Hand-over after the visit to the cabinet builder

They need a multifunction timer relay for DIN rail. It will stagger motor starts, let fans run on and flash lamps in control cabinets. We should plan for 100,000 a year.

**Electrical**
- Supply 400 to 440 V AC, -15/+10%, 50/60 Hz.
- Two changeover contacts, 3 A at 230 V AC-15, 5 A continuous. Start by an outside contact.
- Delays from 0.05 s to 100 h. Function and time are set with a screwdriver and must be readable from the front with the supply off.
- Two lamps, for supply and output.
- Insulation 500 V, impulse 4 kV, IP20.
- -25 to +60 °C, also packed side by side.

**Fit**
- Neighbours stand at 22.5 mm pitch. Height at most 115 mm, depth of the device at most 100 mm.
- At most 160 g, because many of the rails are on swing doors.
- Rails to IEC 60715: 35 x 7.5 with 1 mm lips and 35 x 15 with 1.5 mm lips. It goes on and comes off without tools, with a push of at most 50 N.

**Wiring**
- Screw terminals, as in the rest of the cabinet, worked from the front with a PZ2 driver or a 6 mm blade at up to 1.2 Nm. The fitter leans on the driver with up to 80 N.
- Each takes one solid wire up to 4 mm² or two of 2.5 mm². A wire must stand a 60 N pull.
- A field of at least 18 x 6 mm on the front for the customer's own mark, which can be swapped.

**Our side**
We make cabinet devices, with our own moulding shop and board line. The moulds can have straight slides but no collapsing cores. Final assembly is by hand, and we have no plastic welding.

# The design

Sizes are in mm. Height runs along x from the rail's centre line, depth along y, width along z from the middle plane.

## 1. Nine connections across 22.5 mm
The supply needs two terminals, the start input one and two changeovers six: nine in all. A 6 mm blade needs a shaft over 6 wide. Four abreast leaves 22.5 / 4 = 5.6 each, so three is the limit, and one row at each end gives only six.

I use two tiers at each end: four identical bodies of three places at 7.2 pitch. Three places stay empty, but one mould serves all. Two bodies in depth run from 26 to 85.6, inside the 100 allowed.

The inner tier is set back 10. Drivers for the outer screws pass over its face, between its ribs. Clearing the ribs completely would take a set-back of about 12 and cost board length.

## 2. A case of two cups
A seam along the middle plane would run through the middle place of every tier. I split the case across its height instead, 8.3 below the rail's centre line. Both cups slide over the finished boards from the ends, and the bars pass through openings in the end walls.

With no welding, six barbs 0.7 high snap the halves together. The lower half's skirt runs 12.8 past the seam, under the latch windows, so no straight path leads from live parts out through the seam or the windows. Side walls are 2 thick at the ends and thin with 0.5° of draft.

## 3. Holding two kinds of rail
A latch pulled from below needs a tool. I put a sprung catch in the upper hook: hang the relay, push down, swing in. Removal is the reverse.

- The slot is 1.6 wide, for lips of 1 and 1.5. With 1 mm lips each hook reaches 17.5 - 16.2 = 1.3 behind the lip.
- Catch and lower stop are wedges about 18.5 wide, sloped 0.5 mm per mm. They press either lip onto its seat and keep the relay square.
- Spring rate: 79,000 x 0.7⁴ / (8 x 2.9³ x 14) = 6.9 N/mm. It is fitted 2.4 short, and the 1 mm rail pushes the catch 0.3 more: 2.7 x 6.9 = 19 N.
- Release moves the catch 1.6, giving 28 N. A deep rail 35.3 wide needs 2.15 of the 2.4 travel, giving 32 N.

The catch is acetal, which slides well and has springy arms.

## 4. A clamp that keeps its force in metal
1.2 Nm on an M3.5 screw gives about 1.2 / (0.17 x 0.0035) = 2 kN. A yoke folded from 1 mm strip has under two turns of thread (1 / 0.6). I use a solid hardened steel yoke with a 3.5 roof; over 3 mm of thread bears on a 4 mm² wire. Its two sides carry 2,000 / (2 x 0.9 x 6.6) = 168 MPa.

The screw's tip presses on a brass bar, and the yoke lifts the wire against the other face. The eye is 3.8 wide, so two 2.5 mm² wires (2 x 1.78 = 3.6) lie side by side.

The bar, 3.3 x 1.2, rests on plastic at both sides of the 7.1 pocket. The driver's 80 N gives 80 x 7.1 / 4 / 0.79 = 179 MPa, against about 430 at yield for hard brass. The pocket walls stop the yoke from turning, so torque bypasses the solder joints. Terminal blocks soldered to the board would put it into them.

When the screw is backed off, its thread runs out after 1.4 of rise, before the head can force the 6.15 neck.

## 5. Supply and boards
A small mains transformer weighs some 50 g or more, which would break the 160 g limit. A capacitive dropper avoids it. The electronics are then at mains potential, so everything the user touches must insulate.

The main board stands near one side, with 15 of height for relays and capacitors. A second board crosses its front edge on an angled header and carries the controls. Side-adjusted controls on the main board would take the driver's push in their legs; here it goes into the main board's edge and the housings' grooves.

## 6. Three dials on three levels
A display is blank without supply. Two 16-position coded switches set function and range, and a potentiometer sets 5 to 100% of the range: 5% of 1 s is 0.05 s.

Each switch's dial carries a legend wheel behind a 2.1 window. At 6.6 from the axis, each of 16 legends has 2.6 of arc. Wheels small enough to lie side by side on the 10.5 spacing would have about 1.5. I keep them at 15.8 diameter and let them overlap, 1.1 apart in depth. The time dial's collar lies 1.1 further forward. With discs 0.7 thick, 0.4 remains between levels.

The legends are printed white on the black wheels. The range wheel has 1, 3, 10, 30 and 100 in s, min and h, fifteen in all. The figure stands above its unit in letters 0.9 high: 2 x 0.9 + 0.2 = 2.0 in the 2.1 window. The function wheel has A, B and C. Unused places on both bear a dash and keep the output off.

The potentiometer turns 280°. If the dial's stop allowed as much, the driver's torque could end in the small rotor. The cover therefore stops the dial at 270°, 5° short at each end, and the firmware reads 5 and 100% there.

## 7. The front
One snap-on cover traps the dials and holds two clear polycarbonate light guides. A clip-in plate, 7.2 x 20.5, takes the customer's mark. The function label, a plate 10.1 x 20.6 and 1 thick, is pressed into a seat round the function dial. Beside the dial it has 6 x 10 free to spell out the letters: A delay, B run-on, C flash.

## Making at 100,000 a year
- **Housings, bodies, cover, dials:** injection moulded in PA6 V0, for flame resistance and tough snaps. They need draft, cored thick places and undercuts that straight slides can free.
- **Catch, guides, both front plates:** moulded in acetal, PC and PA6.
- **Legends:** pad printed on the two wheels and the function label before assembly.
- **Screws and yokes, 900,000 each:** cold formed steel, threaded, hardened, zinc plated.
- **Bars, three shapes:** blanked from one thickness of brass and tinned. Square pins, 1.70 over the corners, bite in 1.65 holes.
- **Spring:** coiled with closed ends.
- **Label:** die cut, in a recess 0.05 deep so that it adds no width.
- **Bought:** relays and other board components, coded switches, potentiometer, pin header.

## Order of assembly
1. Populate the boards, press in and solder the bars, join the front board, program and test.
2. Put spring and catch into the upper housing. Slide both housings over the boards until they latch.
3. Run screws into yokes and load them into the bodies from behind.
4. Snap on the inner bodies, then the outer ones, which block the inner heels.
5. Fit the dials, then the cover with its guides, plate and function label.
6. Test, then stick the label over the seam.

## Check against the brief
| Target | Verdict |
|---|---|
| 22.5 pitch | Met at nominal size, 22.5; nothing to spare, so the moulds must run to the minus side |
| Height 115, depth 100 | Met: 101.8 and 90 |
| 160 g | To be tested: estimated at 140 g with relays and other board components |
| Both rails, no tools | Met: slot 1.6, travel 2.4; but a 1 mm rail at its narrowest, 34.7, only touches the catch and is held without preload. For swing doors the catch's face must come further in before release, within the 0.25 of travel to spare |
| Push at most 50 N | To be tested: 32 N worked, without friction |
| PZ2 or 6 mm blade | Met for size: narrowest shaft 6.15. Missed for access to 15, 16 and 18 once the inner wires are in |
| Wire sizes | Met for one of 4 mm²: 2.26 thick, opening 4. Two of 2.5 mm² fit at nominal size, but at 1.9 each, the most that IEC 60228 allows, they fill the 3.8 eye; it and the wire entry must be widened |
| 1.2 Nm, 80 N push, 60 N pull | To be tested; yoke and bar are lightly stressed at 168 and 179 MPa, but the screw's 2.7 tip presses the brass with 2,000 / 5.7 = 350, nearer its 430 |
| Supply range | To be tested with the cooler supply; the present dropper is estimated at 19 mA at 340 V for a load of 17 |
| Contact ratings | To be tested; bars carry 5 / (1.2 x 1.5) = 2.8 A/mm² |
| 0.05 s to 100 h, start by an outside contact | To be tested with the firmware; the start lead is estimated to work up to about 20 m |
| Readable unpowered, two lamps | To be tested: windows, function label and light guides are there; the printed legends and the lamps aren't in the model yet. The time scale's 11 ticks have no figures and stand (100 - 5) / 10 = 9.5% apart; it needs figures and 20 ticks, 5% apart. Whether letters 0.9 high can be read in a cabinet has to be tried |
| 500 V, 4 kV | To be tested |
| IP20 | Met: wire entries 5.5, shafts 6.5, far below the test finger's 12 and the ball's 12.5 |
| -25 to +60 °C, packed | Likely missed with the present supply, which has little margin even standing free; to be tested with a cooler one |
| Marking field 18 x 6 | Met: 20.5 x 7.2 |
| 100,000 a year, straight slides, no welding | Met for slides and welding; the output by hand, with nine clamps in each relay, is to be tested |

Weak spots:
- A downward tug of about 30 N on the wiring also frees the lower hook. This is open: a wire may be pulled with 60 N and the push may not pass 50, so a stiffer spring can't cure it. Either the catch gets a lock worked by finger, or the cabinet builder must tell me whether the wiring is always tied beside the relay.
- Heat has little margin: the hottest component is estimated at 127 °C at 60 °C and 484 V, standing free. In a packed row the wide sides hardly cool, so before release the supply must lose less, with relays that draw less current at the same coil voltage and a smaller dropper capacitor to match. Samples must then pass in a packed row at 60 °C, 484 V and 60 Hz, where the dropper carries the most current. The model draws neither relays nor dropper capacitor, and the loss it states, 1.5 W, is the present supply's.
- Wires in 25, 26 and 28 cross the drivers' way to 15, 16 and 18. The outer tier must be wired first, and an inner wire bent aside or taken out to retighten it. Nine wires on six driver lines leave three crossed however they are numbered, so before release I must ask the cabinet builder: is that acceptable, or may the relay take two pitches, 45, with a single row at each end?
- Only 0.6 of plastic stands between neighbouring screw-head bores. First mouldings must show that it fills and stands 4 kV; if not, heads and bores must shrink.
- Slots and heights of the bought controls, and the potentiometer's 280°, must be confirmed before the dial moulds are cut.

design.py (build123d, millimetres) builds the pieces and their assembly, and ends with product, the parts list, where each made piece names the folder of its shop programs. Its other words: bodies: what moves as one, the first standing still; joins: how the copies of a body hold; joints: a tree, each at 0 in the pose drawn; holds_by: the pair that keeps a setting, or hand, or load; stops: copies that meet at the end of a range; couples: gears, screws, belts and cables; springs: their two ends; order: each copy with the way it comes from, and how far; show: about six seconds of the product at work; limbs: a latch, tab or flap that bends as part of its piece; yearly: how many are made in a year; spec: the ratings, loads, sizes and flows of such a product; tools: tool points with their payload.

FILE: design.py
"""Multifunction timer relay for DIN rail, lying on its side: top end at +x, rail at y = 0, front at -y."""
from build123d import *


# Housing. Heights are counted from the middle plane.
WIDTH, WALL, DRAFT, PLAY, SNAP_PLAY = 22.5, 1.2, 0.5, 0.1, 0.15
SIDE = WIDTH / 2
INSIDE = SIDE - WALL
TIERS = [(37.5, -26), (27.5, -54)]  # rear inner corner of the outer and the inner terminal body
(END, HEEL_Y), (NECK, SHOULDER) = TIERS
SEAM, MOUTH, FRONT = -8.3, -83.3, -90  # where the halves meet, their front edge, the cover's face
THICK, REAR_THICK = 2, 2.4  # side and rear walls at the ends, from where they thin with the draft
LATCH_X, LATCH_W, BARB = (-3.7, 0.5), 4, 0.7
LATCH_YS = (-45.5, -30, -16)  # two latches lie under the label
LAP, REAR_LAP, SKIRT_X = 0.85, 1.05, 4.5  # the lower half's skirt runs under seam and latch windows, for creepage
LIP, LIP_X, LIP_OUT = 2.5, 17.5, SIDE - LAP  # and a lip runs under the cover
LABEL, LABEL_Y, LABEL_R, FILM = (42.6, 37.6), -25.2, 3, 0.05

# Foot for the top-hat rails IEC 60715 TH 35-7.5 and TH 35-15, with lips of 1 and 1.5
RAIL, RAIL_LIP, RAIL_FLOOR, RAIL_SLOT, HOOK_TIP, SLOT_END = 35, 1, -5.1, 1.6, 16.2, 20
REAR, RAIL_SEAT, UPPER_HEEL, LOWER_HEEL = -5.2, 12.5, 17.6, 18.2
UNDER_HOOK = RAIL_FLOOR + RAIL_SLOT
WEDGE, WEDGE_W, WEDGE_BACK = 0.5, 18.6, 23.5  # slope and width of the faces that press the lips on their seats
CATCH_FACE, CATCH_BARB, CATCH_ROOT, CATCH_BACK, CATCH_W, CATCH_TRAVEL = 17.2, 19.9, 25.3, 27, 11.4, 2.4
SPRING_D, SPRING_WIRE, SPRING_COILS, SPRING_FREE, SPRING_X, SPRING_Y = 3.6, 0.7, 14, 20, 18.7, -3.1
SPRING_FITTED = END - WALL - SPRING_X
FOOT_RIB, CATCH_RIB = 5.8, CATCH_W / 2 + 1.5

# Terminal body, from its rear inner corner
PITCH = 7.2
POLES = (PITCH, 0, -PITCH)
BLOCKS = [(s, s * x, y) for s in (1, -1) for x, y in TIERS]
TERMINALS = [("A1", "B1", "15"), (None, None, "25"), ("16", "18", "A2"), ("26", "28", None)]
WAYS = [(name, block, pole) for block, names in zip(BLOCKS, TERMINALS)
        for pole, name in enumerate(names) if name]  # the three unmarked places hold no metal
BODY_L, HEEL_L, HEEL_H, FACE_H, RIB_H, CHANNEL = 31.6, 4, 9.9, 10.8, 13.4, 9.2
KEYS, KEY_CATCH, PRY = [((-15.6, -5.5), 2.5, 0.85), ((-27.9, -22.4), 8.5, 1.2)], 6.8, 0.8  # span, reach and thickness
DIMPLE, DIMPLE_D = (4.5, -14.6), 0.9  # in one flank
SCREW_X, SHAFT_D, THROAT_D = 4.5, 6.5, 6.15  # for a PZ2 driver or a blade of 6
POCKET_W, POCKET_L, HEAD_BORE, FUNNEL, SILL, SILL_GAP = 6.1, 7.1, 6.6, 5.5, 0.8, 2.5
SLEEVE, SLEEVE_L = (3.4, 4.7), 4  # round each bar, through the housing's wall
BARRIER, BARRIERS = (7, 1.2), [(3.1, 13.5), (-3.1, 9)]  # the housing's ribs between the bars: height and reach
LEDGE_Y, LEDGE_T, LEDGE_L, LEDGE_W, CLAW_W = -1, 1.5, 8.7, 20.7, 10  # the housing's ledge behind an outer body

# Clamp for one solid 4 mm2 or two solid 2.5 mm2 wires
BAR_Y, BAR_T, BAR_W, TONGUE_L, TAIL_W = -14, 1.2, 3.3, 9.6, 1.5
PIN_IN, PIN_PITCH, PIN_HOLE = (7.6, 16.9, 26.2), 2.5, 1.65  # each pole's first pin from the end face; the pins' corners bite
YOKE_L, YOKE_W, YOKE_FLOOR, YOKE_ROOF, EYE_W, EYE_R, OPENING = 6.6, 5.6, 3, 3.5, 3.8, 0.3, 4
EYE_H = OPENING + BAR_T
THREAD, LEAD, SCREW_L, POINT_D, POINT_L, HEAD_D, HEAD_H = 3.5, 0.6, 8.5, 2.7, 1.8, 6.45, 3
DRIVE, DRIVE_CONE, DRIVE_DEPTH, SLOT_DEPTH = (4.4, 1.1), (2.2, 3), 2, 1.2  # for an ISO 8764 PZ2 tip or a blade 1 thick

# Front
COVER_END, FACE_T, RECESS, RECESS_X, SEAT_Z, STEP_X = 28.4, 1.6, 1.1, (-16.6, -5.9), 10.4, -23.6
COVER_BACK, LAP_Y = FRONT + FACE_T + RECESS, SHOULDER - BODY_L - PLAY
SELECTORS, SELECTOR_Z, SELECTOR_D = [(-11.3, RECESS), (-0.8, 0)], 1.5, 5.1  # x and set-back: function, range
WINDOW, WINDOW_Z, APERTURE = 5.2, -5.1, 2.1
TIME_X, TIME_Z, TIME_D, SWEEP, TICKS = 9.6, -2, 7.3, 270, 11  # the dial stops before the potentiometer's 280
LED_X, LED_Z, GUIDE = (6.7, 11.8), 9, (3.2, 1.4)
PLATE, PLATE_X, PLATE_CLIP, CLIP_T, CLIP_L = (7.2, 20.5), -21.6, 7, 0.9, MOUTH - FRONT - RECESS
HOOK_Y, HOOK_W, HOOK_BARB = -78.8, 8, 1  # cover hooks
DIAL_SUNK, DIAL_FLOAT, STEM_D, BLADE_GRIP, WHEEL_D, WHEEL_T = 0.4, 0.2, 3.2, 0.06, 15.8, 0.7
TIME_L, COLLAR_D, LUG_R, LUG_ANGLE = FACE_T - DIAL_SUNK + DIAL_FLOAT, 10, 7.4, 50
SELECTOR_L, DIAL_Y = TIME_L + RECESS, FRONT + DIAL_SUNK

# Main board with its parts toward -z, and the front board that stands across its edge
BOARD_Z, BOARD_T, BOARD_REAR, BOARD_FRONT, BOARD_GAP, NOTCH = 5.75, 1.6, -7.8, -76.9, 1.6, (5.9, 4.2)
PANEL, PANEL_Y = (39, 18.2), BOARD_FRONT - BOARD_T
BAR_HOLES = {name: [(x - s * (PIN_IN[pole] + d), y + BAR_Y) for d in (0, PIN_PITCH)] for name, (s, x, y), pole in WAYS}
GRID, HEADER_X, HEADER_BACK, HEADER_PIN, HEADER_TAIL, HEADER_HOLE = 2.54, 11.5, 1.5, 0.64, 3, 1
HEADER_Y, HEADER_Z = BOARD_FRONT + GRID + HEADER_BACK, BOARD_Z - GRID / 2
HEADER_PINS = [n * GRID for n in range(-2, 3)]

# Bought controls, about their rotors; a slot is length, width and depth
SWITCH_BODY, SWITCH_ROTOR, SWITCH_SLOT = (7.1, 7.3, 2.5), 3.4, (2.6, 0.7, 1)  # Nidec Copal SH-7050
POT_BODY, POT_ROTOR, POT_SLOT = (9.53, 9.53, 4.83), 3.15, (3.2, 0.76, 0.76)  # Bourns 3386F
POT_OFFSET, POT_PINS, POT_HOLE, ROTOR_L = 0.88, [(-1.78, -GRID), (3.3, 0), (-1.78, GRID)], 0.8, 1.8

CUT, STANDING = Mode.SUBTRACT, (Align.CENTER, Align.CENTER, Align.MIN)


def at_x(x):
    return Plane.YZ.offset(x)


def at_y(y):
    """A plane that looks toward the front."""
    return Plane.XZ.offset(-y)


def at_z(z):
    return Plane.XY.offset(z)


def span(size, middle=0):
    return middle - size / 2, middle + size / 2


def prism(plane, points, depth, mode=Mode.ADD, taper=0, both=False):
    with BuildSketch(plane) as outline:
        Polygon(*points, align=None)
    return extrude(outline.sketch, depth, dir=plane.z_dir, taper=taper, both=both, mode=mode)


def pad(plane, u, v, depth, mode=Mode.ADD, taper=DRAFT, both=False):
    """A drafted rectangular pad or pocket over the spans u and v."""
    (u0, u1), (v0, v1) = sorted(u), sorted(v)
    return prism(plane, [(u0, v0), (u1, v0), (u1, v1), (u0, v1)], depth, mode, taper, both)


def boss(plane, centre, d, depth, mode=Mode.ADD, taper=0):
    """A round boss or hole."""
    with BuildSketch(plane) as outline, Locations(centre):
        Circle(d / 2)
    return extrude(outline.sketch, depth, taper=taper, mode=mode)


def sector(plane, centre, radii, middle, angle, depth):
    """A piece of a ring."""
    with BuildSketch(plane) as outline:
        with BuildLine():
            CenterArc(centre, sum(radii) / 2, middle - angle / 2, angle)
        trace(line_width=radii[1] - radii[0])
    return extrude(outline.sketch, depth, dir=plane.z_dir)


def funnel(*sections):
    """Cuts a flaring opening along x; each section is x and its spans in y and z."""
    for x, y, z in sections:
        with BuildSketch(at_x(x)) as outline, Locations((sum(y) / 2, sum(z) / 2)):
            Rectangle(y[1] - y[0], z[1] - z[0])
        add(outline.sketch)
    return loft(mode=CUT)


def on_wedge(x, y):
    """The point at y of a wedge that meets the back of the rail's lip at x."""
    return x - WEDGE * (y - RAIL_FLOOR - RAIL_LIP), y


def housing_room():
    """The inside of a housing half, with barriers, board guides and windows for sleeves and the cover's hook"""
    with BuildPart() as room:
        pad(at_x(END - WALL), (REAR - REAR_THICK, FRONT), span(WIDTH - 2 * THICK), SEAM - END, taper=-DRAFT)
        pad(at_x(END), (SHOULDER + WALL, FRONT - 2), span(WIDTH), NECK - WALL - END, CUT)
        (y0, y1), reach, thickness = KEYS[1]
        for x, y in TIERS:
            for s in (1, -1):  # floors under the long keys
                pad(at_x(x), (y + y0 - 1.6, y + y1 + 1.4), (s * (SIDE - thickness - 1), s * SIDE), -reach - 1.4, CUT)
            for z, length in BARRIERS:
                pad(at_x(x), span(BARRIER[0], y + BAR_Y), span(BARRIER[1], z), -length, CUT)
            for z in POLES:
                pad(at_x(x), span(SLEEVE[0] + 0.25, y + BAR_Y), span(SLEEVE[1] + 0.15, z), SEAM - x, taper=0)
        for x, y in ((END, -18), (NECK, -72.7)):
            for z in span(BOARD_T + 1.2, BOARD_Z + BOARD_T / 2):
                pad(at_x(x), span(4, y), span(1, z), -BOARD_GAP - WALL, CUT)
        for y in span(BOARD_T + 1.6, PANEL_Y + BOARD_T / 2):
            pad(at_x(NECK), span(1.4, y), (-SIDE, 1 - PANEL[1] / 2), 1 - SEAM - NECK, CUT)
        pad(at_x(NECK - 2), (HOOK_Y, HOOK_Y + 2.4), span(HOOK_W + 0.3), 2)
    return room.part


def catch_tunnel():
    with BuildPart() as tunnel:
        for width, end in ((CATCH_W + 0.6, CATCH_BACK + CATCH_TRAVEL), (SPRING_D + 0.6, END - WALL)):
            pad(at_x(RAIL_SEAT), span(SPRING_D + 0.65, SPRING_Y), span(width), end - RAIL_SEAT)
        pad(at_x(SLOT_END - 0.5), span(RAIL_SLOT - 0.02, RAIL_FLOOR + RAIL_SLOT / 2), span(WEDGE_W + 0.6),
            WEDGE_BACK + CATCH_TRAVEL + 1 - SLOT_END)
    return tunnel.part


def housing_half(seam, heel, skirt=0):
    """A cup from the seam to the end at +x, with its rail hook and the seats of two terminal bodies."""
    with BuildPart() as half:
        with BuildSketch() as side:
            Polygon((seam - 1, REAR), (seam - 1, MOUTH), (NECK, MOUTH), (NECK, SHOULDER), (END, SHOULDER), (END, 0), (heel, 0),
                    (HOOK_TIP, UNDER_HOOK + 0.8), (HOOK_TIP, UNDER_HOOK + 0.2), (HOOK_TIP + 0.5, UNDER_HOOK),
                    (SLOT_END, UNDER_HOOK), (SLOT_END, REAR), align=None)
            fillet(side.vertices().sort_by_distance((END, 0))[0], 1)
        extrude(amount=SIDE)
        draft(half.faces().filter_by(Plane.XY, reverse=True), Plane.XY, DRAFT)
        fillet(half.edges().group_by(Axis.Z)[-1].filter_by(lambda e: e.center().Y > -1 or e.center().X > END - 1), 0.4)
        pad(at_x(END), span(1, REAR - 0.2), (-1, INSIDE - 0.3), -0.25, CUT, 20)  # groove along the foot
        pad(Plane.XY, (RAIL_SEAT, SLOT_END + 1), (REAR - 1, RAIL_FLOOR), SIDE, taper=0)  # flat seat for the rail's lip
        pad(Plane.XY, (seam - 1 if skirt else SKIRT_X + 0.2, LIP_X), (MOUTH + 1, MOUTH - LIP), LIP_OUT)
        ledge, claw = HEEL_Y + LEDGE_Y, END + HEEL_H + SNAP_PLAY  # shuts the pockets and hooks over the heel
        pad(Plane.XY, (END - 1, END + LEDGE_L), (ledge, ledge + LEDGE_T), LEDGE_W / 2)
        hook = [(-3, LEDGE_T), (-3, 0), (0, 0), (0, -1.1), (0.4, -1.1), (2, 0), (2, LEDGE_T)]
        prism(Plane.XY, [(claw + x, ledge + y) for x, y in hook], CLAW_W / 2, taper=DRAFT)
        mirror(about=Plane.XY)
        split(bisect_by=at_x(seam))
        if skirt:
            pad(at_x(seam), (REAR - REAR_LAP, MOUTH - LIP + PLAY), span(2 * LIP_OUT), -skirt)
        add(housing_room(), mode=CUT)
        for s in (1, -1):
            for x, y in TIERS:
                for ((y0, y1), reach, thickness), gap in zip(KEYS, (PLAY, PRY)):
                    pad(at_z(s * SIDE), (x - reach - gap, x + 1), (y + y0 - SNAP_PLAY, y + y1 + PLAY / 2),
                        -s * (thickness + PLAY / 2), CUT)
                (y0, y1), reach, _ = KEYS[1]  # the long key's barb drops into a window
                pad(at_z(s * SIDE), (x - reach - PLAY, x - KEY_CATCH + SNAP_PLAY), (y + y0 + 1.3, y + y1), -s * 2.2, CUT)
        rib = FOOT_RIB if skirt else CATCH_RIB
        for z in ((rib, INSIDE), (-rib, -INSIDE)):  # the foot is cored from behind
            pad(at_y(0), (heel + WALL, END - 1.5), z, -UNDER_HOOK - 1.6, CUT)
            pad(at_y(0), (SLOT_END + 1.6 if skirt else CATCH_BACK + 1, END - 1.5), z, -REAR, CUT)
        with BuildSketch(at_z(SIDE)), Locations((0, LABEL_Y)):
            RectangleRounded(LABEL[0] + 0.3, LABEL[1] + 0.3, LABEL_R)
        extrude(amount=-FILM, mode=CUT)  # keeps the label within the width
    return half.part


def skirt_room():
    with BuildPart() as room:
        pad(at_x(SEAM), (REAR - REAR_LAP + PLAY / 2, FRONT), span(2 * LIP_OUT + PLAY), SKIRT_X + 0.2 - SEAM)
    return room.part


def make_upper_housing():
    with BuildPart() as housing:
        add(housing_half(SEAM, UPPER_HEEL))
        add([catch_tunnel(), skirt_room()], mode=CUT)
        for s in (1, -1):
            pad(at_y(0), (CATCH_BARB, CATCH_BARB + CATCH_TRAVEL + 3), (s * 1.6, s * (CATCH_W / 2 + 0.2)), 1.5, CUT)
            pad(at_y(0), (CATCH_BACK + CATCH_TRAVEL + WALL, END - 1.5), (s * 3.3, s * (CATCH_RIB + 1)), -REAR, CUT)
            for y in LATCH_YS:
                pad(at_z(s * SIDE), LATCH_X, span(LATCH_W, y), -s * 2, CUT)
    return housing.part


def make_lower_housing():
    x0, x1 = LATCH_X[0] + PLAY, LATCH_X[1] - 0.2
    y0, y1 = RAIL_FLOOR - 0.5, UNDER_HOOK + 0.4
    stop = [(SLOT_END + 1, y0), on_wedge(RAIL / 2, y0), on_wedge(RAIL / 2, y1), (SLOT_END + 1, y1)]
    barb = [(x0, -0.3), (x1, -0.3), (x1, -0.1), (x0 + 1.2, BARB), (x0, BARB)]
    with BuildPart() as housing:
        add(housing_half(-SEAM, LOWER_HEEL, SKIRT_X - SEAM).mirror(Plane.YZ))
        prism(Plane.XY, [(-x, y) for x, y in stop], SIDE - THICK, both=True)  # rail stop
        for z in (span(2 * (FOOT_RIB - WALL)), (FOOT_RIB, 8.2), (-FOOT_RIB, -8.2)):
            pad(at_y(0), (-LOWER_HEEL - WALL, 1.5 - END), z, -REAR, CUT)
        for s in (1, -1):
            prism(Plane.XZ, [(SEAM, s * (SIDE - 0.3)), (SEAM - 0.5, s * SIDE), (SEAM, s * SIDE)], -FRONT, CUT)  # groove at the seam
            for y in LATCH_YS:
                prism(at_y(y), [(x, s * (LIP_OUT + h)) for x, h in barb], LATCH_W / 2 - 0.15, both=True)
    return housing.part


def make_rail_catch():
    """A wide wedge that presses on the rail's upper lip; its fork guides the spring, and barbed arms keep it in"""
    floor, back = span(3.7, SPRING_Y)
    blade, arm = UNDER_HOOK - 0.2, back - 0.85
    with BuildPart() as catch:
        prism(Plane.XY, [on_wedge(CATCH_FACE, floor), (CATCH_BACK, floor), (CATCH_BACK, back), (CATCH_BARB + 2.6, back),
                         (CATCH_BARB + 0.6, back + 1), (CATCH_BARB + 0.1, back + 1), (CATCH_BARB, arm),
                         (CATCH_ROOT, arm), (CATCH_ROOT, arm - 1), (CATCH_BARB - 1.1, arm - 1),
                         (CATCH_BARB - 1.1, back), (HOOK_TIP + 0.8, back), (HOOK_TIP, UNDER_HOOK + 0.8),
                         (HOOK_TIP, UNDER_HOOK + 0.2), on_wedge(CATCH_FACE, UNDER_HOOK)], WEDGE_W / 2)
        draft(catch.faces().filter_by(Plane.XY, reverse=True), Plane.XY, DRAFT)
        pad(at_z(CATCH_W / 2), (0, END), (blade, 0), SIDE, CUT, -DRAFT)
        pad(at_z(CATCH_W / 2), (WEDGE_BACK, END), (REAR, 0), SIDE, CUT, -DRAFT)
        mirror(about=Plane.XY)
        pad(at_x(CATCH_BACK), (REAR - 1, 1), span(SPRING_D + 0.5), SPRING_X - CATCH_BACK, CUT)
        boss(at_x(SPRING_X - 0.5), (SPRING_Y, 0), SPRING_D - 2 * SPRING_WIRE - 0.2, 2.2)
    return catch.part


def make_rail_spring():
    with BuildPart() as spring:
        boss(Plane.XY, (0, 0), SPRING_D, SPRING_FITTED)
        boss(Plane.XY, (0, 0), SPRING_D - 2 * SPRING_WIRE, SPRING_FITTED, CUT)
    return spring.part


YOKE_Y = BAR_Y + BAR_T / 2 + OPENING  # the open yoke's floor
HEAD_Y = BAR_Y - BAR_T / 2 - SCREW_L  # the screw head's underside
THROAT_Y = HEAD_Y - HEAD_H - (YOKE_ROOF - POINT_L - LEAD / 2)  # backed off, the thread runs out as the head gets here


def clamp_pockets():
    """A closed box for each yoke and a bore for its screw's head, loaded from behind, and the ledge's seat"""
    with BuildPart() as pockets:
        for z in POLES:
            pad(at_y(LEDGE_Y), span(POCKET_L, SCREW_X), span(POCKET_W, z), LEDGE_Y - HEAD_Y)
            boss(at_y(LEDGE_Y), (SCREW_X, z), HEAD_BORE, LEDGE_Y - THROAT_Y)
        for reach, width in ((LEDGE_L, LEDGE_W), (HEEL_H, CLAW_W)):
            pad(at_y(0), (0, reach + 0.3), span(width + 0.4), -LEDGE_Y)
    return pockets.part


def bar_slots():
    """Each bar rests in its sleeve and, across the pocket, on the two shoulders of a notched sill"""
    with BuildPart() as slots:
        for z in POLES:
            pad(at_x(-SLEEVE_L), span(BAR_T + 2 * PLAY, BAR_Y - PLAY), span(BAR_W + 2 * PLAY, z), SLEEVE_L + TONGUE_L + PLAY, taper=0)
    return slots.part


def make_terminal_body():
    face = BAR_Y + BAR_T / 2
    sill = face + SILL
    notch = [(face - PLAY, SILL_GAP / 2 - PLAY), (face + (EYE_W - SILL_GAP) / 2, EYE_W / 2), (sill + SILL, EYE_W / 2)]
    with BuildPart() as body:
        pad(Plane.YZ, (-BODY_L, -HEEL_L + PLAY), span(WIDTH), RIB_H)
        fillet(body.edges().group_by(Axis.X)[-1].filter_by(Axis.Z), 0.8)
        fillet(body.edges().filter_by(lambda e: abs(e.center().Z) > INSIDE and e.center().X > 1), 0.3)
        pad(Plane.YZ, (-2 * HEEL_L, 0), span(WIDTH), HEEL_H)
        for z in (span(PITCH - WALL), ((PITCH + WALL) / 2, INSIDE), (-(PITCH + WALL) / 2, -INSIDE)):  # between the ribs
            pad(at_x(RIB_H), (-BODY_L - 1, 0), z, FACE_H - RIB_H, CUT)
            pad(at_x(RIB_H), (WALL - BODY_L, BAR_Y - 1.5), z, CHANNEL - RIB_H, CUT)
        boss(at_z(-SIDE), DIMPLE, DIMPLE_D, 0.15, CUT, 45)
        for z in POLES:
            pad(Plane.YZ, span(SLEEVE[0], BAR_Y), span(SLEEVE[1], z), -SLEEVE_L)
            funnel((-SLEEVE_L, span(BAR_T + 1.2, BAR_Y), span(BAR_W + 0.45, z)),
                   (1.2 - SLEEVE_L, span(BAR_T - PLAY, BAR_Y), span(BAR_W, z)))  # leads the bar in
            funnel((SCREW_X + YOKE_L / 2, (sill + PLAY, YOKE_Y - 0.3), span(EYE_W, z)),
                   (FACE_H, (sill, sill + FUNNEL), span(FUNNEL, z)))
            prism(at_x(SCREW_X), [(y, z + s * w) for s in (1, -1) for y, w in notch[::s]],
                  FACE_H - SCREW_X, CUT)  # lets the wires lie flat on the bar
            with Locations(at_y(THROAT_Y) * Pos(SCREW_X, z)):
                Cone(THROAT_D / 2, SHAFT_D / 2, BODY_L + THROAT_Y, align=STANDING, mode=CUT)
        add(clamp_pockets(), mode=CUT)
        add(bar_slots(), mode=CUT)
        for s in (1, -1):
            for y, reach, thickness in KEYS:  # each key is stepped along its front edge
                pad(Plane.YZ, y, (s * SIDE, s * (SIDE - thickness)), -reach)
                pad(at_y(y[0] + 0.2), (0, -0.45 * reach), span(3, s * SIDE), 1, CUT, 0)
            y, reach, thickness = KEYS[1]
            barb = [(-KEY_CATCH, -0.3), (0.1 - reach, -0.3), (0.1 - reach, 0), (-KEY_CATCH - 0.3, 0.8), (-KEY_CATCH, 0.8)]
            prism(at_y(y[1] - 0.2), [(x, s * (SIDE - thickness - h)) for x, h in barb], 3.8)
    return body.part


def make_yoke():
    """A solid cage for 1.2 Nm; its thick floor also keeps a wire from going in beneath it"""
    with BuildPart() as yoke:
        pad(at_z(-YOKE_FLOOR), span(YOKE_L), span(YOKE_W), YOKE_FLOOR + EYE_H + YOKE_ROOF, taper=0)
        with BuildSketch(Plane.YZ), Locations((0, EYE_H / 2)):
            RectangleRounded(EYE_W, EYE_H, EYE_R)  # the floor is plain, not serrated
        extrude(amount=YOKE_L, both=True, mode=CUT)
        boss(at_z(EYE_H / 2), (0, 0), THREAD, EYE_H + YOKE_ROOF, CUT)
    return yoke.part


def make_screw():
    """Its plain point stays in the yoke when the thread has run out"""
    with BuildPart() as screw:
        boss(Plane.XY, (0, 0), HEAD_D, HEAD_H)
        fillet(screw.edges().filter_by(GeomType.CIRCLE), 0.1)
        boss(Plane.XY, (0, 0), THREAD, POINT_L - SCREW_L)
        chamfer(screw.edges().sort_by(Axis.Z)[0], LEAD / 2)
        boss(Plane.XY, (0, 0), POINT_D, -SCREW_L)
        with Locations((0, 0, HEAD_H - DRIVE_DEPTH)):
            Cone(DRIVE_CONE[0] / 2, DRIVE_CONE[1] / 2, DRIVE_DEPTH, align=STANDING, mode=CUT)
        with BuildSketch(at_z(HEAD_H)):  # the wings of the PZ2 recess end upright
            Rectangle(*DRIVE)
            Rectangle(*DRIVE, rotation=90)
        extrude(amount=-DRIVE_DEPTH, mode=CUT)
        pad(at_z(HEAD_H), span(HEAD_D + 1), span(DRIVE[1]), -SLOT_DEPTH, CUT, 0)
    return screw.part


def bar_outline(pole):
    """Corners and radii of tongue, tail and two square pins with a seat between them"""
    (z0, z1), r, tip = span(BAR_W, POLES[pole]), BAR_T / 2, (BOARD_Z + BOARD_T + 0.8, 0.5)
    (p0, p1), (p2, p3) = span(BAR_T, -PIN_IN[pole] - PIN_PITCH), span(BAR_T, -PIN_IN[pole])
    low, drop = min(z0, BOARD_Z - TAIL_W), -SLEEVE_L - SNAP_PLAY
    under = [] if pole else [(drop, low, r), (drop, z0, 0)]
    return [(p0, low, r), *under, (TONGUE_L, z0, r), (TONGUE_L, z1, r), (drop - TAIL_W, z1, r), (drop - TAIL_W, low + TAIL_W, r / 2),
            (p3, low + TAIL_W, r if pole else 0), (p3, *tip), (p2, *tip), (p2, BOARD_Z, 0), (p1, BOARD_Z, 0), (p1, *tip), (p0, *tip)]


def make_bar(pole):
    with BuildPart() as bar:
        with BuildSketch() as blank:
            Polygon(*[(x, y) for x, y, r in bar_outline(pole)], align=None)
            for x, y, r in bar_outline(pole):
                if r:
                    fillet(blank.vertices().sort_by_distance((x, y))[0], r)
        extrude(amount=BAR_T / 2, both=True)
    return bar.part


def make_front_cover():
    face, arm = at_y(FRONT), NECK - WALL - PLAY
    with BuildPart() as cover:
        pad(at_y(MOUTH), span(2 * COVER_END), span(WIDTH), MOUTH - FRONT)
        pad(face, (-COVER_END - 1, STEP_X), (SEAT_Z - 0.2, SIDE + 1), FRONT - MOUTH, CUT)
        fillet(cover.edges().group_by(Axis.Y)[0].filter_by(lambda e: abs(e.center().X) > NECK), 0.9)
        fillet(cover.edges().group_by(Axis.Y)[0].filter_by(lambda e: abs(e.center().Z) > INSIDE + 0.1 and e.length > 2), 0.3)
        for s in (1, -1):  # the ends lap over the terminal bodies
            pad(at_y(MOUTH), (s * (NECK - PLAY), s * (COVER_END + 1)), span(WIDTH + 2), MOUTH - LAP_Y, CUT)
            pad(at_y(MOUTH), (s * (arm - 1), s * COVER_END), span(HOOK_W + 2.6), MOUTH - LAP_Y, CUT)  # frees the hook
        pad(at_y(MOUTH), span(2 * arm), span(2 * INSIDE), MOUTH - COVER_BACK, CUT)
        pad(at_y(MOUTH), (RECESS_X[1] + WALL, arm), (-INSIDE, LED_Z - 1.8), MOUTH - FRONT - FACE_T, CUT)
        pad(at_y(COVER_BACK), (-arm - 0.5, STEP_X + WALL), (INSIDE - 0.9, INSIDE + PLAY), COVER_BACK - MOUTH)
        pad(at_y(MOUTH), span(2 * LIP_X + 0.4), span(2 * (LIP_OUT + PLAY)), LIP + 0.2, CUT)
        sector(at_y(FRONT + FACE_T), (TIME_X, TIME_Z), (COLLAR_D / 2 + 0.3, LUG_R + 0.3),
               180, 360 - SWEEP - LUG_ANGLE, -RECESS)  # the time dial's stop
        for s in (1, -1):  # snap hooks
            pad(at_y(FRONT + FACE_T), (s * (arm - 1.1), s * (arm + PLAY)), span(HOOK_W + 0.4), FRONT + FACE_T - HOOK_Y - 2.2)
            barb = [(-0.4, SNAP_PLAY), (HOOK_BARB, SNAP_PLAY), (HOOK_BARB, 0.6), (-0.1, 2.1), (-0.4, 2.1)]
            prism(Plane.XY, [(s * (arm + x), HOOK_Y + y) for x, y in barb], HOOK_W / 2, both=True)
        # Seats of the function label and the marking plate, each with a notch for a blade
        pad(face, RECESS_X, span(2 * SEAT_Z), -RECESS, CUT)
        pad(face, span(5.8, SELECTORS[0][0]), (-SIDE - 1, -9), -RECESS - 0.3, CUT)
        for x, inward in zip(RECESS_X, (1, -1)):
            for z in (9.2, -9.2):
                pad(at_y(FRONT + RECESS), span(1, x + inward * 0.9), span(1, z), -0.8, CUT)
                boss(at_y(FRONT + RECESS), (x, z), 0.7, RECESS - 0.2)
        pad(face, span(PLATE[0] + 0.2, PLATE_X), span(2 * SEAT_Z), -RECESS, CUT)
        pad(face, span(PLATE[0] - 1.2, PLATE_X), (-SIDE - 1, 0), -RECESS, CUT)
        for s in (1, -1):
            pad(face, span(3.3, PLATE_X), (s * (PLATE_CLIP - 1.5), s * (PLATE_CLIP + PLAY)), -4, CUT)
            pad(at_y(COVER_BACK), span(4, PLATE_X), span(1, s * (PLATE_CLIP + PLAY + 0.5)), COVER_BACK - MOUTH)
        pad(face, (23.2, 27.3), span(1, -9.7), -0.8, CUT)  # slot and pit for a sealable flap
        boss(face, (-27.3, -8.6), 1, -1, CUT)
        for x, back in SELECTORS:
            boss(face, (x, SELECTOR_Z), SELECTOR_D, -4, CUT)
            pad(at_y(FRONT + FACE_T + back), span(WINDOW - 0.4, x), span(WINDOW - 0.4, WINDOW_Z), -RECESS)
            pad(at_y(FRONT + back), span(WINDOW, x), span(WINDOW, WINDOW_Z), -2, CUT, 40)
            pad(face, span(APERTURE, x), span(APERTURE, WINDOW_Z), -5, CUT)
        boss(face, (TIME_X, TIME_Z), TIME_D, -3, CUT)
        with BuildSketch(face), Locations((TIME_X, TIME_Z)):
            with PolarLocations(TIME_D / 2 + 1.1, TICKS, -SWEEP / 2, SWEEP, endpoint=True):
                Rectangle(0.8, 0.25)
        extrude(amount=-0.15, mode=CUT)
        for x in LED_X:
            pad(face, span(GUIDE[0] + 0.8, x), span(GUIDE[1] + 0.8, LED_Z), -1, CUT, 25)
            pad(face, span(GUIDE[0], x), span(GUIDE[1], LED_Z), -3, CUT, 0)
    return cover.part


def make_marking_plate():
    with BuildPart() as plate:
        pad(Plane.XY, span(PLATE[0]), span(PLATE[1]), RECESS - PLAY)
        leg = [(-CLIP_T, 0), (0, 0), (0, PLAY - CLIP_L), (0.45, -CLIP_L - 0.35), (0.45, -CLIP_L - 0.6), (-0.1, -CLIP_L - 1.7),
               (-CLIP_T, -CLIP_L - 1.7)]
        for s in (1, -1):  # springy legs whose barbs slope both ways, so that the plate can be prised out
            prism(Plane.YZ, [(s * (PLATE_CLIP + y), z) for y, z in leg], 1.5, both=True)
    return plate.part


def make_function_label():
    """A printed plate round the function dial and its window, gripped by the four ribs of its seat"""
    (x0, x1), x = RECESS_X, SELECTORS[0][0]
    with BuildPart() as plate:
        pad(Plane.XY, (x0 + 0.3, x1 - 0.3), span(2 * SEAT_Z - 0.2), RECESS - PLAY)
        boss(Plane.XY, (x, SELECTOR_Z), SELECTOR_D + 0.4, RECESS, CUT)
        pad(Plane.XY, span(WINDOW, x), span(WINDOW, WINDOW_Z), RECESS, CUT)
    return plate.part


def make_light_guide():
    """Crush ribs keep it in the cover; two feet astride its lamp stop it on the front board"""
    reach = COVER_BACK - PANEL_Y + 0.2
    with BuildPart() as guide:
        pad(Plane.XY, span(GUIDE[0] - 0.3), span(GUIDE[1] - 0.2), 2, taper=0)
        pad(Plane.XY, span(GUIDE[0] + 0.1), span(0.4), 1.6, taper=0)
        pad(Plane.XY, span(GUIDE[0] + 1), (-1.2, 0.25), reach, taper=0)
        pad(at_z(reach), span(2.8), span(4), 1.2, CUT, 0)
    return guide.part


def dial(hole, knob_l, disc_d, recess_w, recess_depth, length, slot):
    """Knob, disc and stem; one arm of the cross recess runs out as the pointer."""
    d, (slot_l, slot_w, slot_depth) = hole - 0.5, slot
    with BuildPart() as knob:
        boss(Plane.XY, (0, 0), d, -knob_l)
        boss(at_z(-knob_l), (0, 0), disc_d, -WHEEL_T)
        boss(at_z(-knob_l), (0, 0), STEM_D, knob_l - length, taper=1)
        pad(at_z(-length), span(slot_l - 0.25), span(slot_w + BLADE_GRIP), 0.05 - slot_depth, taper=0)  # tight in the rotor
        chamfer(knob.edges().group_by(Axis.Z)[0].filter_by(Axis.X), 0.1)
        pad(Plane.XY, span(d - 1.5), span(recess_w), -recess_depth, CUT)
        pad(Plane.XY, span(recess_w), (-d / 2 - 0.2, d / 2 - 0.75), -recess_depth, CUT)
    return knob.part


def make_selector_dial(set_back=0):
    return dial(SELECTOR_D, SELECTOR_L, WHEEL_D, 1.1, 1.6, PANEL_Y - SWITCH_BODY[2] - DIAL_Y - set_back, SWITCH_SLOT)


def make_function_dial():
    return make_selector_dial(RECESS)


def make_time_dial():
    with BuildPart() as knob:
        add(dial(TIME_D, TIME_L, COLLAR_D, 1.2, 1.3, PANEL_Y - POT_BODY[2] - DIAL_Y, POT_SLOT))
        sector(at_z(-TIME_L), (0, 0), (TIME_D / 2, LUG_R), -90, LUG_ANGLE, -WHEEL_T)  # stop lug
    return knob.part


def board_outline():
    half = [(END - BOARD_GAP, BOARD_REAR)]
    for (x, y), (x_next, y_end) in zip(TIERS, ((NECK, SHOULDER + WALL + 0.5), (None, BOARD_FRONT))):
        y0, y1 = span(NOTCH[1], y + BAR_Y)
        half += [(x - BOARD_GAP, y1), (x - NOTCH[0], y1), (x - NOTCH[0], y0), (x - BOARD_GAP, y0), (x - BOARD_GAP, y_end)]
        half += [(x_next - BOARD_GAP, y_end)] if x_next else []
    with BuildSketch() as outline:
        Polygon(*[(x, -y) for x, y in half], *[(-x, -y) for x, y in half[::-1]], align=None)
        fillet(outline.vertices(), 1)
    return outline.sketch


def make_board():
    with BuildPart() as board:
        extrude(board_outline(), BOARD_T)
        with Locations([(x, -y) for pair in BAR_HOLES.values() for x, y in pair]):
            Hole(PIN_HOLE / 2)
        with Locations([(HEADER_X + x, -HEADER_Y) for x in HEADER_PINS]):
            Hole(HEADER_HOLE / 2)
    return board.part


def panel_outline():
    with BuildSketch() as outline:
        RectangleRounded(*PANEL, 3)
    return outline.sketch


def make_front_board():
    with BuildPart() as board:
        extrude(panel_outline(), BOARD_T)
        with Locations([(HEADER_X + x, HEADER_Z) for x in HEADER_PINS]):
            Hole(HEADER_HOLE / 2)
        with Locations((TIME_X, TIME_Z)), Locations(POT_PINS):
            Hole(POT_HOLE / 2)
    return board.part


def make_pin_header():
    """From the corner of its middle pin"""
    with BuildPart() as header:
        pad(at_y(-HEADER_BACK), span(len(HEADER_PINS) * GRID), span(GRID), GRID, taper=0)
        for x in HEADER_PINS:
            pad(at_x(x), (HEADER_PIN / 2, -HEADER_BACK - GRID - HEADER_TAIL), span(HEADER_PIN), HEADER_PIN / 2, taper=0, both=True)
            pad(Plane.XY, span(HEADER_PIN, x), span(HEADER_PIN), GRID / 2 + HEADER_TAIL, taper=0)
    return header.part


def make_unit_body(size, rotor_d, offset=0, pins=()):
    """A top-adjusted switch or potentiometer, from its face"""
    with BuildPart() as unit:
        pad(Plane.XY, span(size[0], offset), span(size[1]), -size[2], taper=0)
        boss(Plane.XY, (0, 0), rotor_d + PLAY, -ROTOR_L, CUT)
        for pin in pins:
            boss(at_z(-size[2]), pin, 0.5, -BOARD_T - 1)
    return unit.part


def make_rotor(d, slot):
    with BuildPart() as rotor:
        boss(Plane.XY, (0, 0), d, -ROTOR_L)
        pad(Plane.XY, span(slot[0]), span(slot[1]), -slot[2], CUT, 0)
    return rotor.part


def make_label():
    with BuildPart() as label:
        with BuildSketch():
            RectangleRounded(*LABEL, LABEL_R)
        extrude(amount=FILM)
    return label.part


def facing(x, y, z, turn=0):
    """The place of a piece whose own z points to the front."""
    return Pos(x, y, SIDE + z) * Rot(90, 0, 0) * Rot(0, 0, turn)


CLAMPS = [(x + s * SCREW_X, y, POLES[pole]) for _, (s, x, y), pole in WAYS]
FULL_TIME = 90 - SWEEP / 2

if __name__ == "__main__":
    body, yoke, screw, guide = make_terminal_body(), make_yoke(), make_screw(), make_light_guide()
    switch, rotor = make_unit_body(SWITCH_BODY, SWITCH_ROTOR), make_rotor(SWITCH_ROTOR, SWITCH_SLOT)
    short_bar, middle_bar, long_bar = map(make_bar, range(3))
    bar_places = [[facing(x, y + BAR_Y, 0) * Rot(0, 90 - 90 * s, 0) for _, (s, x, y), pole in WAYS if pole == n] for n in range(3)]
    switch_y, pot_y = PANEL_Y - SWITCH_BODY[2], PANEL_Y - POT_BODY[2]
    assembly = Compound(children=[
        Pos(0, 0, SIDE) * make_upper_housing(),  # Upper housing-1
        Pos(0, 0, SIDE) * make_lower_housing(),  # Lower housing-1
        Pos(0, 0, SIDE) * make_rail_catch(),  # Rail catch-1
        Pos(SPRING_X, SPRING_Y, SIDE) * Rot(0, 90, 0) * make_rail_spring(),  # Rail spring-1
        *[Pos(x, y, SIDE) * Rot(0, 90 - 90 * s, 0) * body for s, x, y in BLOCKS],  # Terminal body
        *[facing(x, y + YOKE_Y, z) * yoke for x, y, z in CLAMPS],  # Clamp yoke
        *[facing(x, y + HEAD_Y, z) * screw for x, y, z in CLAMPS],  # Terminal screw
        *[place * short_bar for place in bar_places[0]],  # Short current bar
        *[place * middle_bar for place in bar_places[1]],  # Middle current bar
        *[place * long_bar for place in bar_places[2]],  # Long current bar
        Pos(0, 0, SIDE + BOARD_Z + BOARD_T) * Rot(180, 0, 0) * make_board(),  # Board-1
        Pos(HEADER_X, HEADER_Y, SIDE + HEADER_Z) * make_pin_header(),  # Pin header-1
        facing(0, BOARD_FRONT, 0) * make_front_board(),  # Front board-1
        *[facing(x, switch_y, SELECTOR_Z) * switch for x, _ in SELECTORS],  # Coded switch
        *[facing(x, switch_y, SELECTOR_Z) * rotor for x, _ in SELECTORS],  # Switch rotor
        facing(TIME_X, pot_y, TIME_Z) * make_unit_body(POT_BODY, POT_ROTOR, POT_OFFSET, POT_PINS),  # Potentiometer-1
        facing(TIME_X, pot_y, TIME_Z, FULL_TIME) * make_rotor(POT_ROTOR, POT_SLOT),  # Potentiometer rotor-1
        facing(SELECTORS[0][0], DIAL_Y + RECESS, SELECTOR_Z) * make_function_dial(),  # Function dial-1
        facing(SELECTORS[1][0], DIAL_Y, SELECTOR_Z) * make_selector_dial(),  # Selector dial-1
        facing(TIME_X, DIAL_Y, TIME_Z, FULL_TIME) * make_time_dial(),  # Time dial-1
        Pos(0, 0, SIDE) * make_front_cover(),  # Front cover-1
        *[facing(x, COVER_BACK, LED_Z) * guide for x in LED_X],  # Light guide
        facing(PLATE_X, FRONT + RECESS, 0) * make_marking_plate(),  # Marking plate-1
        facing(0, FRONT + RECESS, 0) * make_function_label(),  # Function label-1
        Pos(0, LABEL_Y, WIDTH - FILM) * make_label(),  # Rating label-1
    ])

SIZES = [("Short", "Middle", "Long")[pole] for _, _, pole in WAYS]
BARS = [f"{size} current bar-{SIZES[:k].count(size)}" for k, size in enumerate(SIZES, 1)]
NUMBERED = list(enumerate(CLAMPS, 1))
TO_FRONT, TO_REAR, SHUT = [0, -1, 0], [0, 1, 0], 360 * OPENING / LEAD


def block_steps(n):
    """Screws go into their yokes, these into a terminal body, and the body snaps on over its bars."""
    s, poles = BLOCKS[n - 1][0], [k for k, (_, block, _) in enumerate(WAYS, 1) if block == BLOCKS[n - 1]]
    steps = [{"put": [f"Terminal body-{n}"]}]
    for k in poles:
        steps += [{"group": f"clamp {k}", "steps": [{"put": [f"Clamp yoke-{k}"]},
                                                   {"put": [f"Terminal screw-{k}"], "from": TO_FRONT, "travel": 10}]},
                  {"put": [f"@clamp {k}"], "from": TO_REAR, "travel": 30}]
    return [{"group": f"block {n}", "steps": steps}, {"put": [f"@block {n}"], "from": [s, 0, 0], "travel": 30}]


SWITCH = "rotary coded switch Nidec Copal SH-7050A, hexadecimal, 16 detents, 5 V 100 mA"
POT = "potentiometer Bourns 3386F-1-104, 280 degrees, 100k linear 0.5 W"
HEADER = "pin header 1x5, 2.54 mm pitch, angled, 3 mm ends"
DIALS = {"function": ["Function dial-1", "Switch rotor-1"], "range": ["Selector dial-1", "Switch rotor-2"],
         "time": ["Time dial-1", "Potentiometer rotor-1"]}
product = {
    "name": "DIN rail multifunction timer relay",
    "yearly": 100000,
    "pieces": {
        "Upper housing": {"folder": "upper_housing", "material": "PA6 V0", "finish": "#252427 plastic"},
        "Lower housing": {"folder": "lower_housing", "material": "PA6 V0", "finish": "#252427 plastic"},
        "Rail catch": {"folder": "rail_catch", "material": "acetal (POM)", "finish": "black plastic"},
        "Rail spring": {"folder": "rail_spring", "material": "spring steel", "finish": "blackened steel"},
        "Terminal body": {"folder": "terminal_body", "material": "PA6 V0", "finish": "#c3c8c8 plastic"},
        "Clamp yoke": {"folder": "yoke", "material": "bolt steel 23MnB4", "finish": "zinc steel",
                       "threads": [{"male": False, "d": THREAD, "pitch": LEAD, "from": [0, 0, EYE_H], "to": [0, 0, EYE_H + YOKE_ROOF]}]},
        "Terminal screw": {"folder": "screw", "material": "bolt steel 23MnB4", "finish": "zinc steel",
                           "threads": [{"male": True, "d": THREAD, "pitch": LEAD, "from": [0, 0, -1], "to": [0, 0, POINT_L - SCREW_L]}]},
        "Short current bar": {"folder": "short_bar", "material": "brass C260", "finish": "tinned"},
        "Middle current bar": {"folder": "middle_bar", "material": "brass C260", "finish": "tinned"},
        "Long current bar": {"folder": "long_bar", "material": "brass C260", "finish": "tinned"},
        "Board": {"folder": "board", "material": "FR4", "finish": "green plastic"},
        "Front board": {"folder": "front_board", "material": "FR4", "finish": "green plastic"},
        "Pin header": {"bought": HEADER, "material": "brass", "finish": "black plastic", "grams": 0.3},
        "Coded switch": {"bought": SWITCH, "material": "PBT-GF30", "finish": "dark grey plastic", "grams": 0.3},
        "Switch rotor": {"bought": SWITCH, "material": "PA6", "finish": "white plastic", "grams": 0.1},
        "Potentiometer": {"bought": POT, "material": "PBT-GF30", "finish": "dark grey plastic", "grams": 0.9},
        "Potentiometer rotor": {"bought": POT, "material": "PA6", "finish": "white plastic", "grams": 0.1},
        "Function dial": {"folder": "function_dial", "material": "PA6 V0", "finish": "black plastic"},
        "Selector dial": {"folder": "selector_dial", "material": "PA6 V0", "finish": "black plastic"},
        "Time dial": {"folder": "time_dial", "material": "PA6 V0", "finish": "black plastic"},
        "Front cover": {"folder": "front_cover", "material": "PA6 V0", "finish": "#c3c8c8 plastic"},
        "Light guide": {"folder": "light_guide", "material": "PC", "finish": "clear"},
        "Marking plate": {"folder": "marking_plate", "material": "PA6", "finish": "#66798c plastic"},
        "Function label": {"folder": "function_label", "material": "PA6", "finish": "white plastic"},
        "Rating label": {"folder": "label", "material": "polyester film", "finish": "white plastic"},
    },
    "bodies": {
        "frame": ["Upper housing-1"], "catch": ["Rail catch-1"], **{f"{name} dial": pair for name, pair in DIALS.items()},
        **{f"screw {k}": [f"Terminal screw-{k}"] for k, _ in NUMBERED},
        **{f"yoke {k}": [f"Clamp yoke-{k}"] for k, _ in NUMBERED},
    },
    "joins": [  # the cover also traps the dials; both boards are shut in by the halves
        ["Lower housing-1", "Upper housing-1", "snap"], ["Marking plate-1", "Front cover-1", "snap"],
        ["Function label-1", "Front cover-1", "press"],
        *[[f"Terminal body-{n}", "Upper housing-1" if n < 3 else "Lower housing-1", "snap"] for n in range(1, 5)],
        *[[piece, f"{half} housing-1", how] for half in ("Upper", "Lower")
          for piece, how in (("Front cover-1", "snap"), ("Rating label-1", "glue"))],
        *[[piece, "Board-1", "solder"] for piece in BARS + ["Pin header-1"]],
        *[[piece, "Front board-1", "solder"] for piece in ("Pin header-1", "Coded switch-1", "Coded switch-2", "Potentiometer-1")],
        *[[*pair, "press"] for pair in DIALS.values()],
        *[[f"Light guide-{n}", "Front cover-1", "press"] for n in (1, 2)],
    ],
    "joints": [
        {"name": "latch", "type": "slide", "on": "frame", "moves": "catch", "at": [CATCH_BACK, SPRING_Y, SIDE],
         "axis": [1, 0, 0], "range": [0, CATCH_TRAVEL]},
        {"name": "time", "type": "hinge", "on": "frame", "moves": "time dial", "at": [TIME_X, PANEL_Y - POT_BODY[2], SIDE + TIME_Z],
         "axis": TO_FRONT, "range": [0, SWEEP], "holds_by": ["Potentiometer rotor-1", "Potentiometer-1"]},
        *[{"name": name, "type": "hinge", "on": "frame", "moves": f"{name} dial", "at": [x, PANEL_Y - SWITCH_BODY[2], SIDE + SELECTOR_Z],
           "axis": TO_REAR, "holds_by": [f"Switch rotor-{n}", f"Coded switch-{n}"]}
          for n, name, (x, _) in zip((1, 2), ("function", "range"), SELECTORS)],
        *[{"name": f"screw {k}", "type": "hinge", "on": "frame", "moves": f"screw {k}", "at": [x, y + HEAD_Y, SIDE + z],
           "axis": TO_REAR, "range": [0, SHUT]} for k, (x, y, z) in NUMBERED],
        *[{"name": f"clamp {k}", "type": "slide", "on": "frame", "moves": f"yoke {k}", "at": [x, y + YOKE_Y, SIDE + z],
           "axis": TO_FRONT, "range": [0, OPENING]} for k, (x, y, z) in NUMBERED],
    ],
    "couples": [{"follows": f"clamp {k}", "drive": f"screw {k}", "ratio": LEAD / 360,
                 "between": [f"Clamp yoke-{k}", f"Terminal screw-{k}"]} for k, _ in NUMBERED],
    "stops": [
        *[{"joint": "latch", "at": 0, "between": [f"catch arm {n}", "Upper housing-1"]} for n in (1, 2)],
        {"joint": "latch", "at": CATCH_TRAVEL, "between": ["Rail catch-1", "Upper housing-1"]},
        *[{"joint": f"clamp {k}", "at": at, "between": [f"Clamp yoke-{k}", BARS[k - 1]]} for k, _ in NUMBERED for at in (0, OPENING)],
        *[{"joint": "time", "at": at, "between": ["Time dial-1", "Front cover-1"]} for at in (0, SWEEP)],
    ],
    "limbs": [{"name": f"catch arm {n}", "of": "Rail catch-1", "box": [[CATCH_BARB - 0.5, SPRING_Y + 0.5, z0], [CATCH_ROOT, 0, z1]],
               "at": [CATCH_ROOT, SPRING_Y + 1.4, (z0 + z1) / 2], "axis": [0, 0, 1], "range": [0, 8.5]}
              for n, z0, z1 in ((1, SPRING_D / 2, CATCH_RIB), (2, -CATCH_RIB, -SPRING_D / 2))],
    "springs": [{"copy": "Rail spring-1", "from": ["frame", [END - WALL, SPRING_Y, SIDE]],
                 "to": ["catch", [SPRING_X, SPRING_Y, SIDE]]}],
    "order": [
        {"put": ["Board-1"]},
        {"put": BARS + ["Pin header-1"], "from": [0, 0, -1], "travel": 20},
        {"group": "controls", "steps": [{"put": ["Front board-1"]}, *[{"put": unit, "from": TO_FRONT, "travel": 10} for unit in (
            ["Coded switch-1", "Switch rotor-1"], ["Coded switch-2", "Switch rotor-2"], ["Potentiometer-1", "Potentiometer rotor-1"])]]},
        {"put": ["@controls"], "from": TO_FRONT, "travel": 10},
        {"group": "foot", "steps": [{"put": ["Upper housing-1"]}, {"put": ["Rail spring-1"], "from": [-1, 0, 0], "travel": 50},
                                    {"put": ["Rail catch-1"], "from": [-1, 0, 0], "travel": 40}]},
        {"put": ["@foot"], "from": [1, 0, 0], "travel": 60},
        {"put": ["Lower housing-1"], "from": [-1, 0, 0], "travel": 55},
        *[step for n in (2, 4, 1, 3) for step in block_steps(n)],
        *[{"put": [name], "from": TO_FRONT, "travel": 15} for name, _ in DIALS.values()],
        {"group": "front", "steps": [{"put": ["Front cover-1"]},
                                     {"put": ["Light guide-1", "Light guide-2"], "from": TO_REAR, "travel": 20},
                                     {"put": ["Marking plate-1", "Function label-1"], "from": TO_FRONT, "travel": 10}]},
        {"put": ["@front"], "from": TO_FRONT, "travel": 20},
        {"put": ["Rating label-1"], "from": [0, 0, 1], "travel": 10},
    ],
    "show": [
        {"move": {"latch": CATCH_TRAVEL}, "seconds": 0.4}, {"move": {"latch": 0}, "seconds": 0.3},
        {"move": {"screw 8": SHUT / 2, "screw 4": SHUT / 2}, "seconds": 1},
        {"move": {"function": 90}, "seconds": 0.8}, {"move": {"range": 135}, "seconds": 0.8},
        {"move": {"time": 200}, "seconds": 1.2}, {"light": True, "seconds": 1.5},
    ],
    "spec": {  # volts and watts are the supply's; amps and ka are the contacts', at 250 V at most
        "size": [2 * (END + RIB_H), -FRONT, WIDTH], "volts": 440, "amps": 3, "hz": 50, "ka": 1, "bil_kv": 4,
        "watts": 1.5, "watts_lost": 1.5, "ip": 20, "grams": 140,
        "mates": [["Upper housing-1", "DIN foot", [0, RAIL_FLOOR, SIDE], TO_REAR]],  # its fixed hook is on the lower half
        "loads": [{"joint": "screw 1", "newton_metres": 1.2},  # the driver's torque and push, and a pull on a wire
                  {"on": "Terminal screw-1", "newtons": 80, "way": TO_REAR},
                  *[{"on": "Terminal body-1", "newtons": 60, "way": way} for way in (TO_REAR, [1, 0, 0])]],
        "work": [{"drive": "screw 1", "by": "hand", "out": "clamp 1", "travel": OPENING}],
        # It is pushed down against the catch and tilted off, not pulled straight
        "swap": {"pull": TO_FRONT, "grip": "Upper housing-1", "release": "latch", "live": False, "tools": False},
    },
}
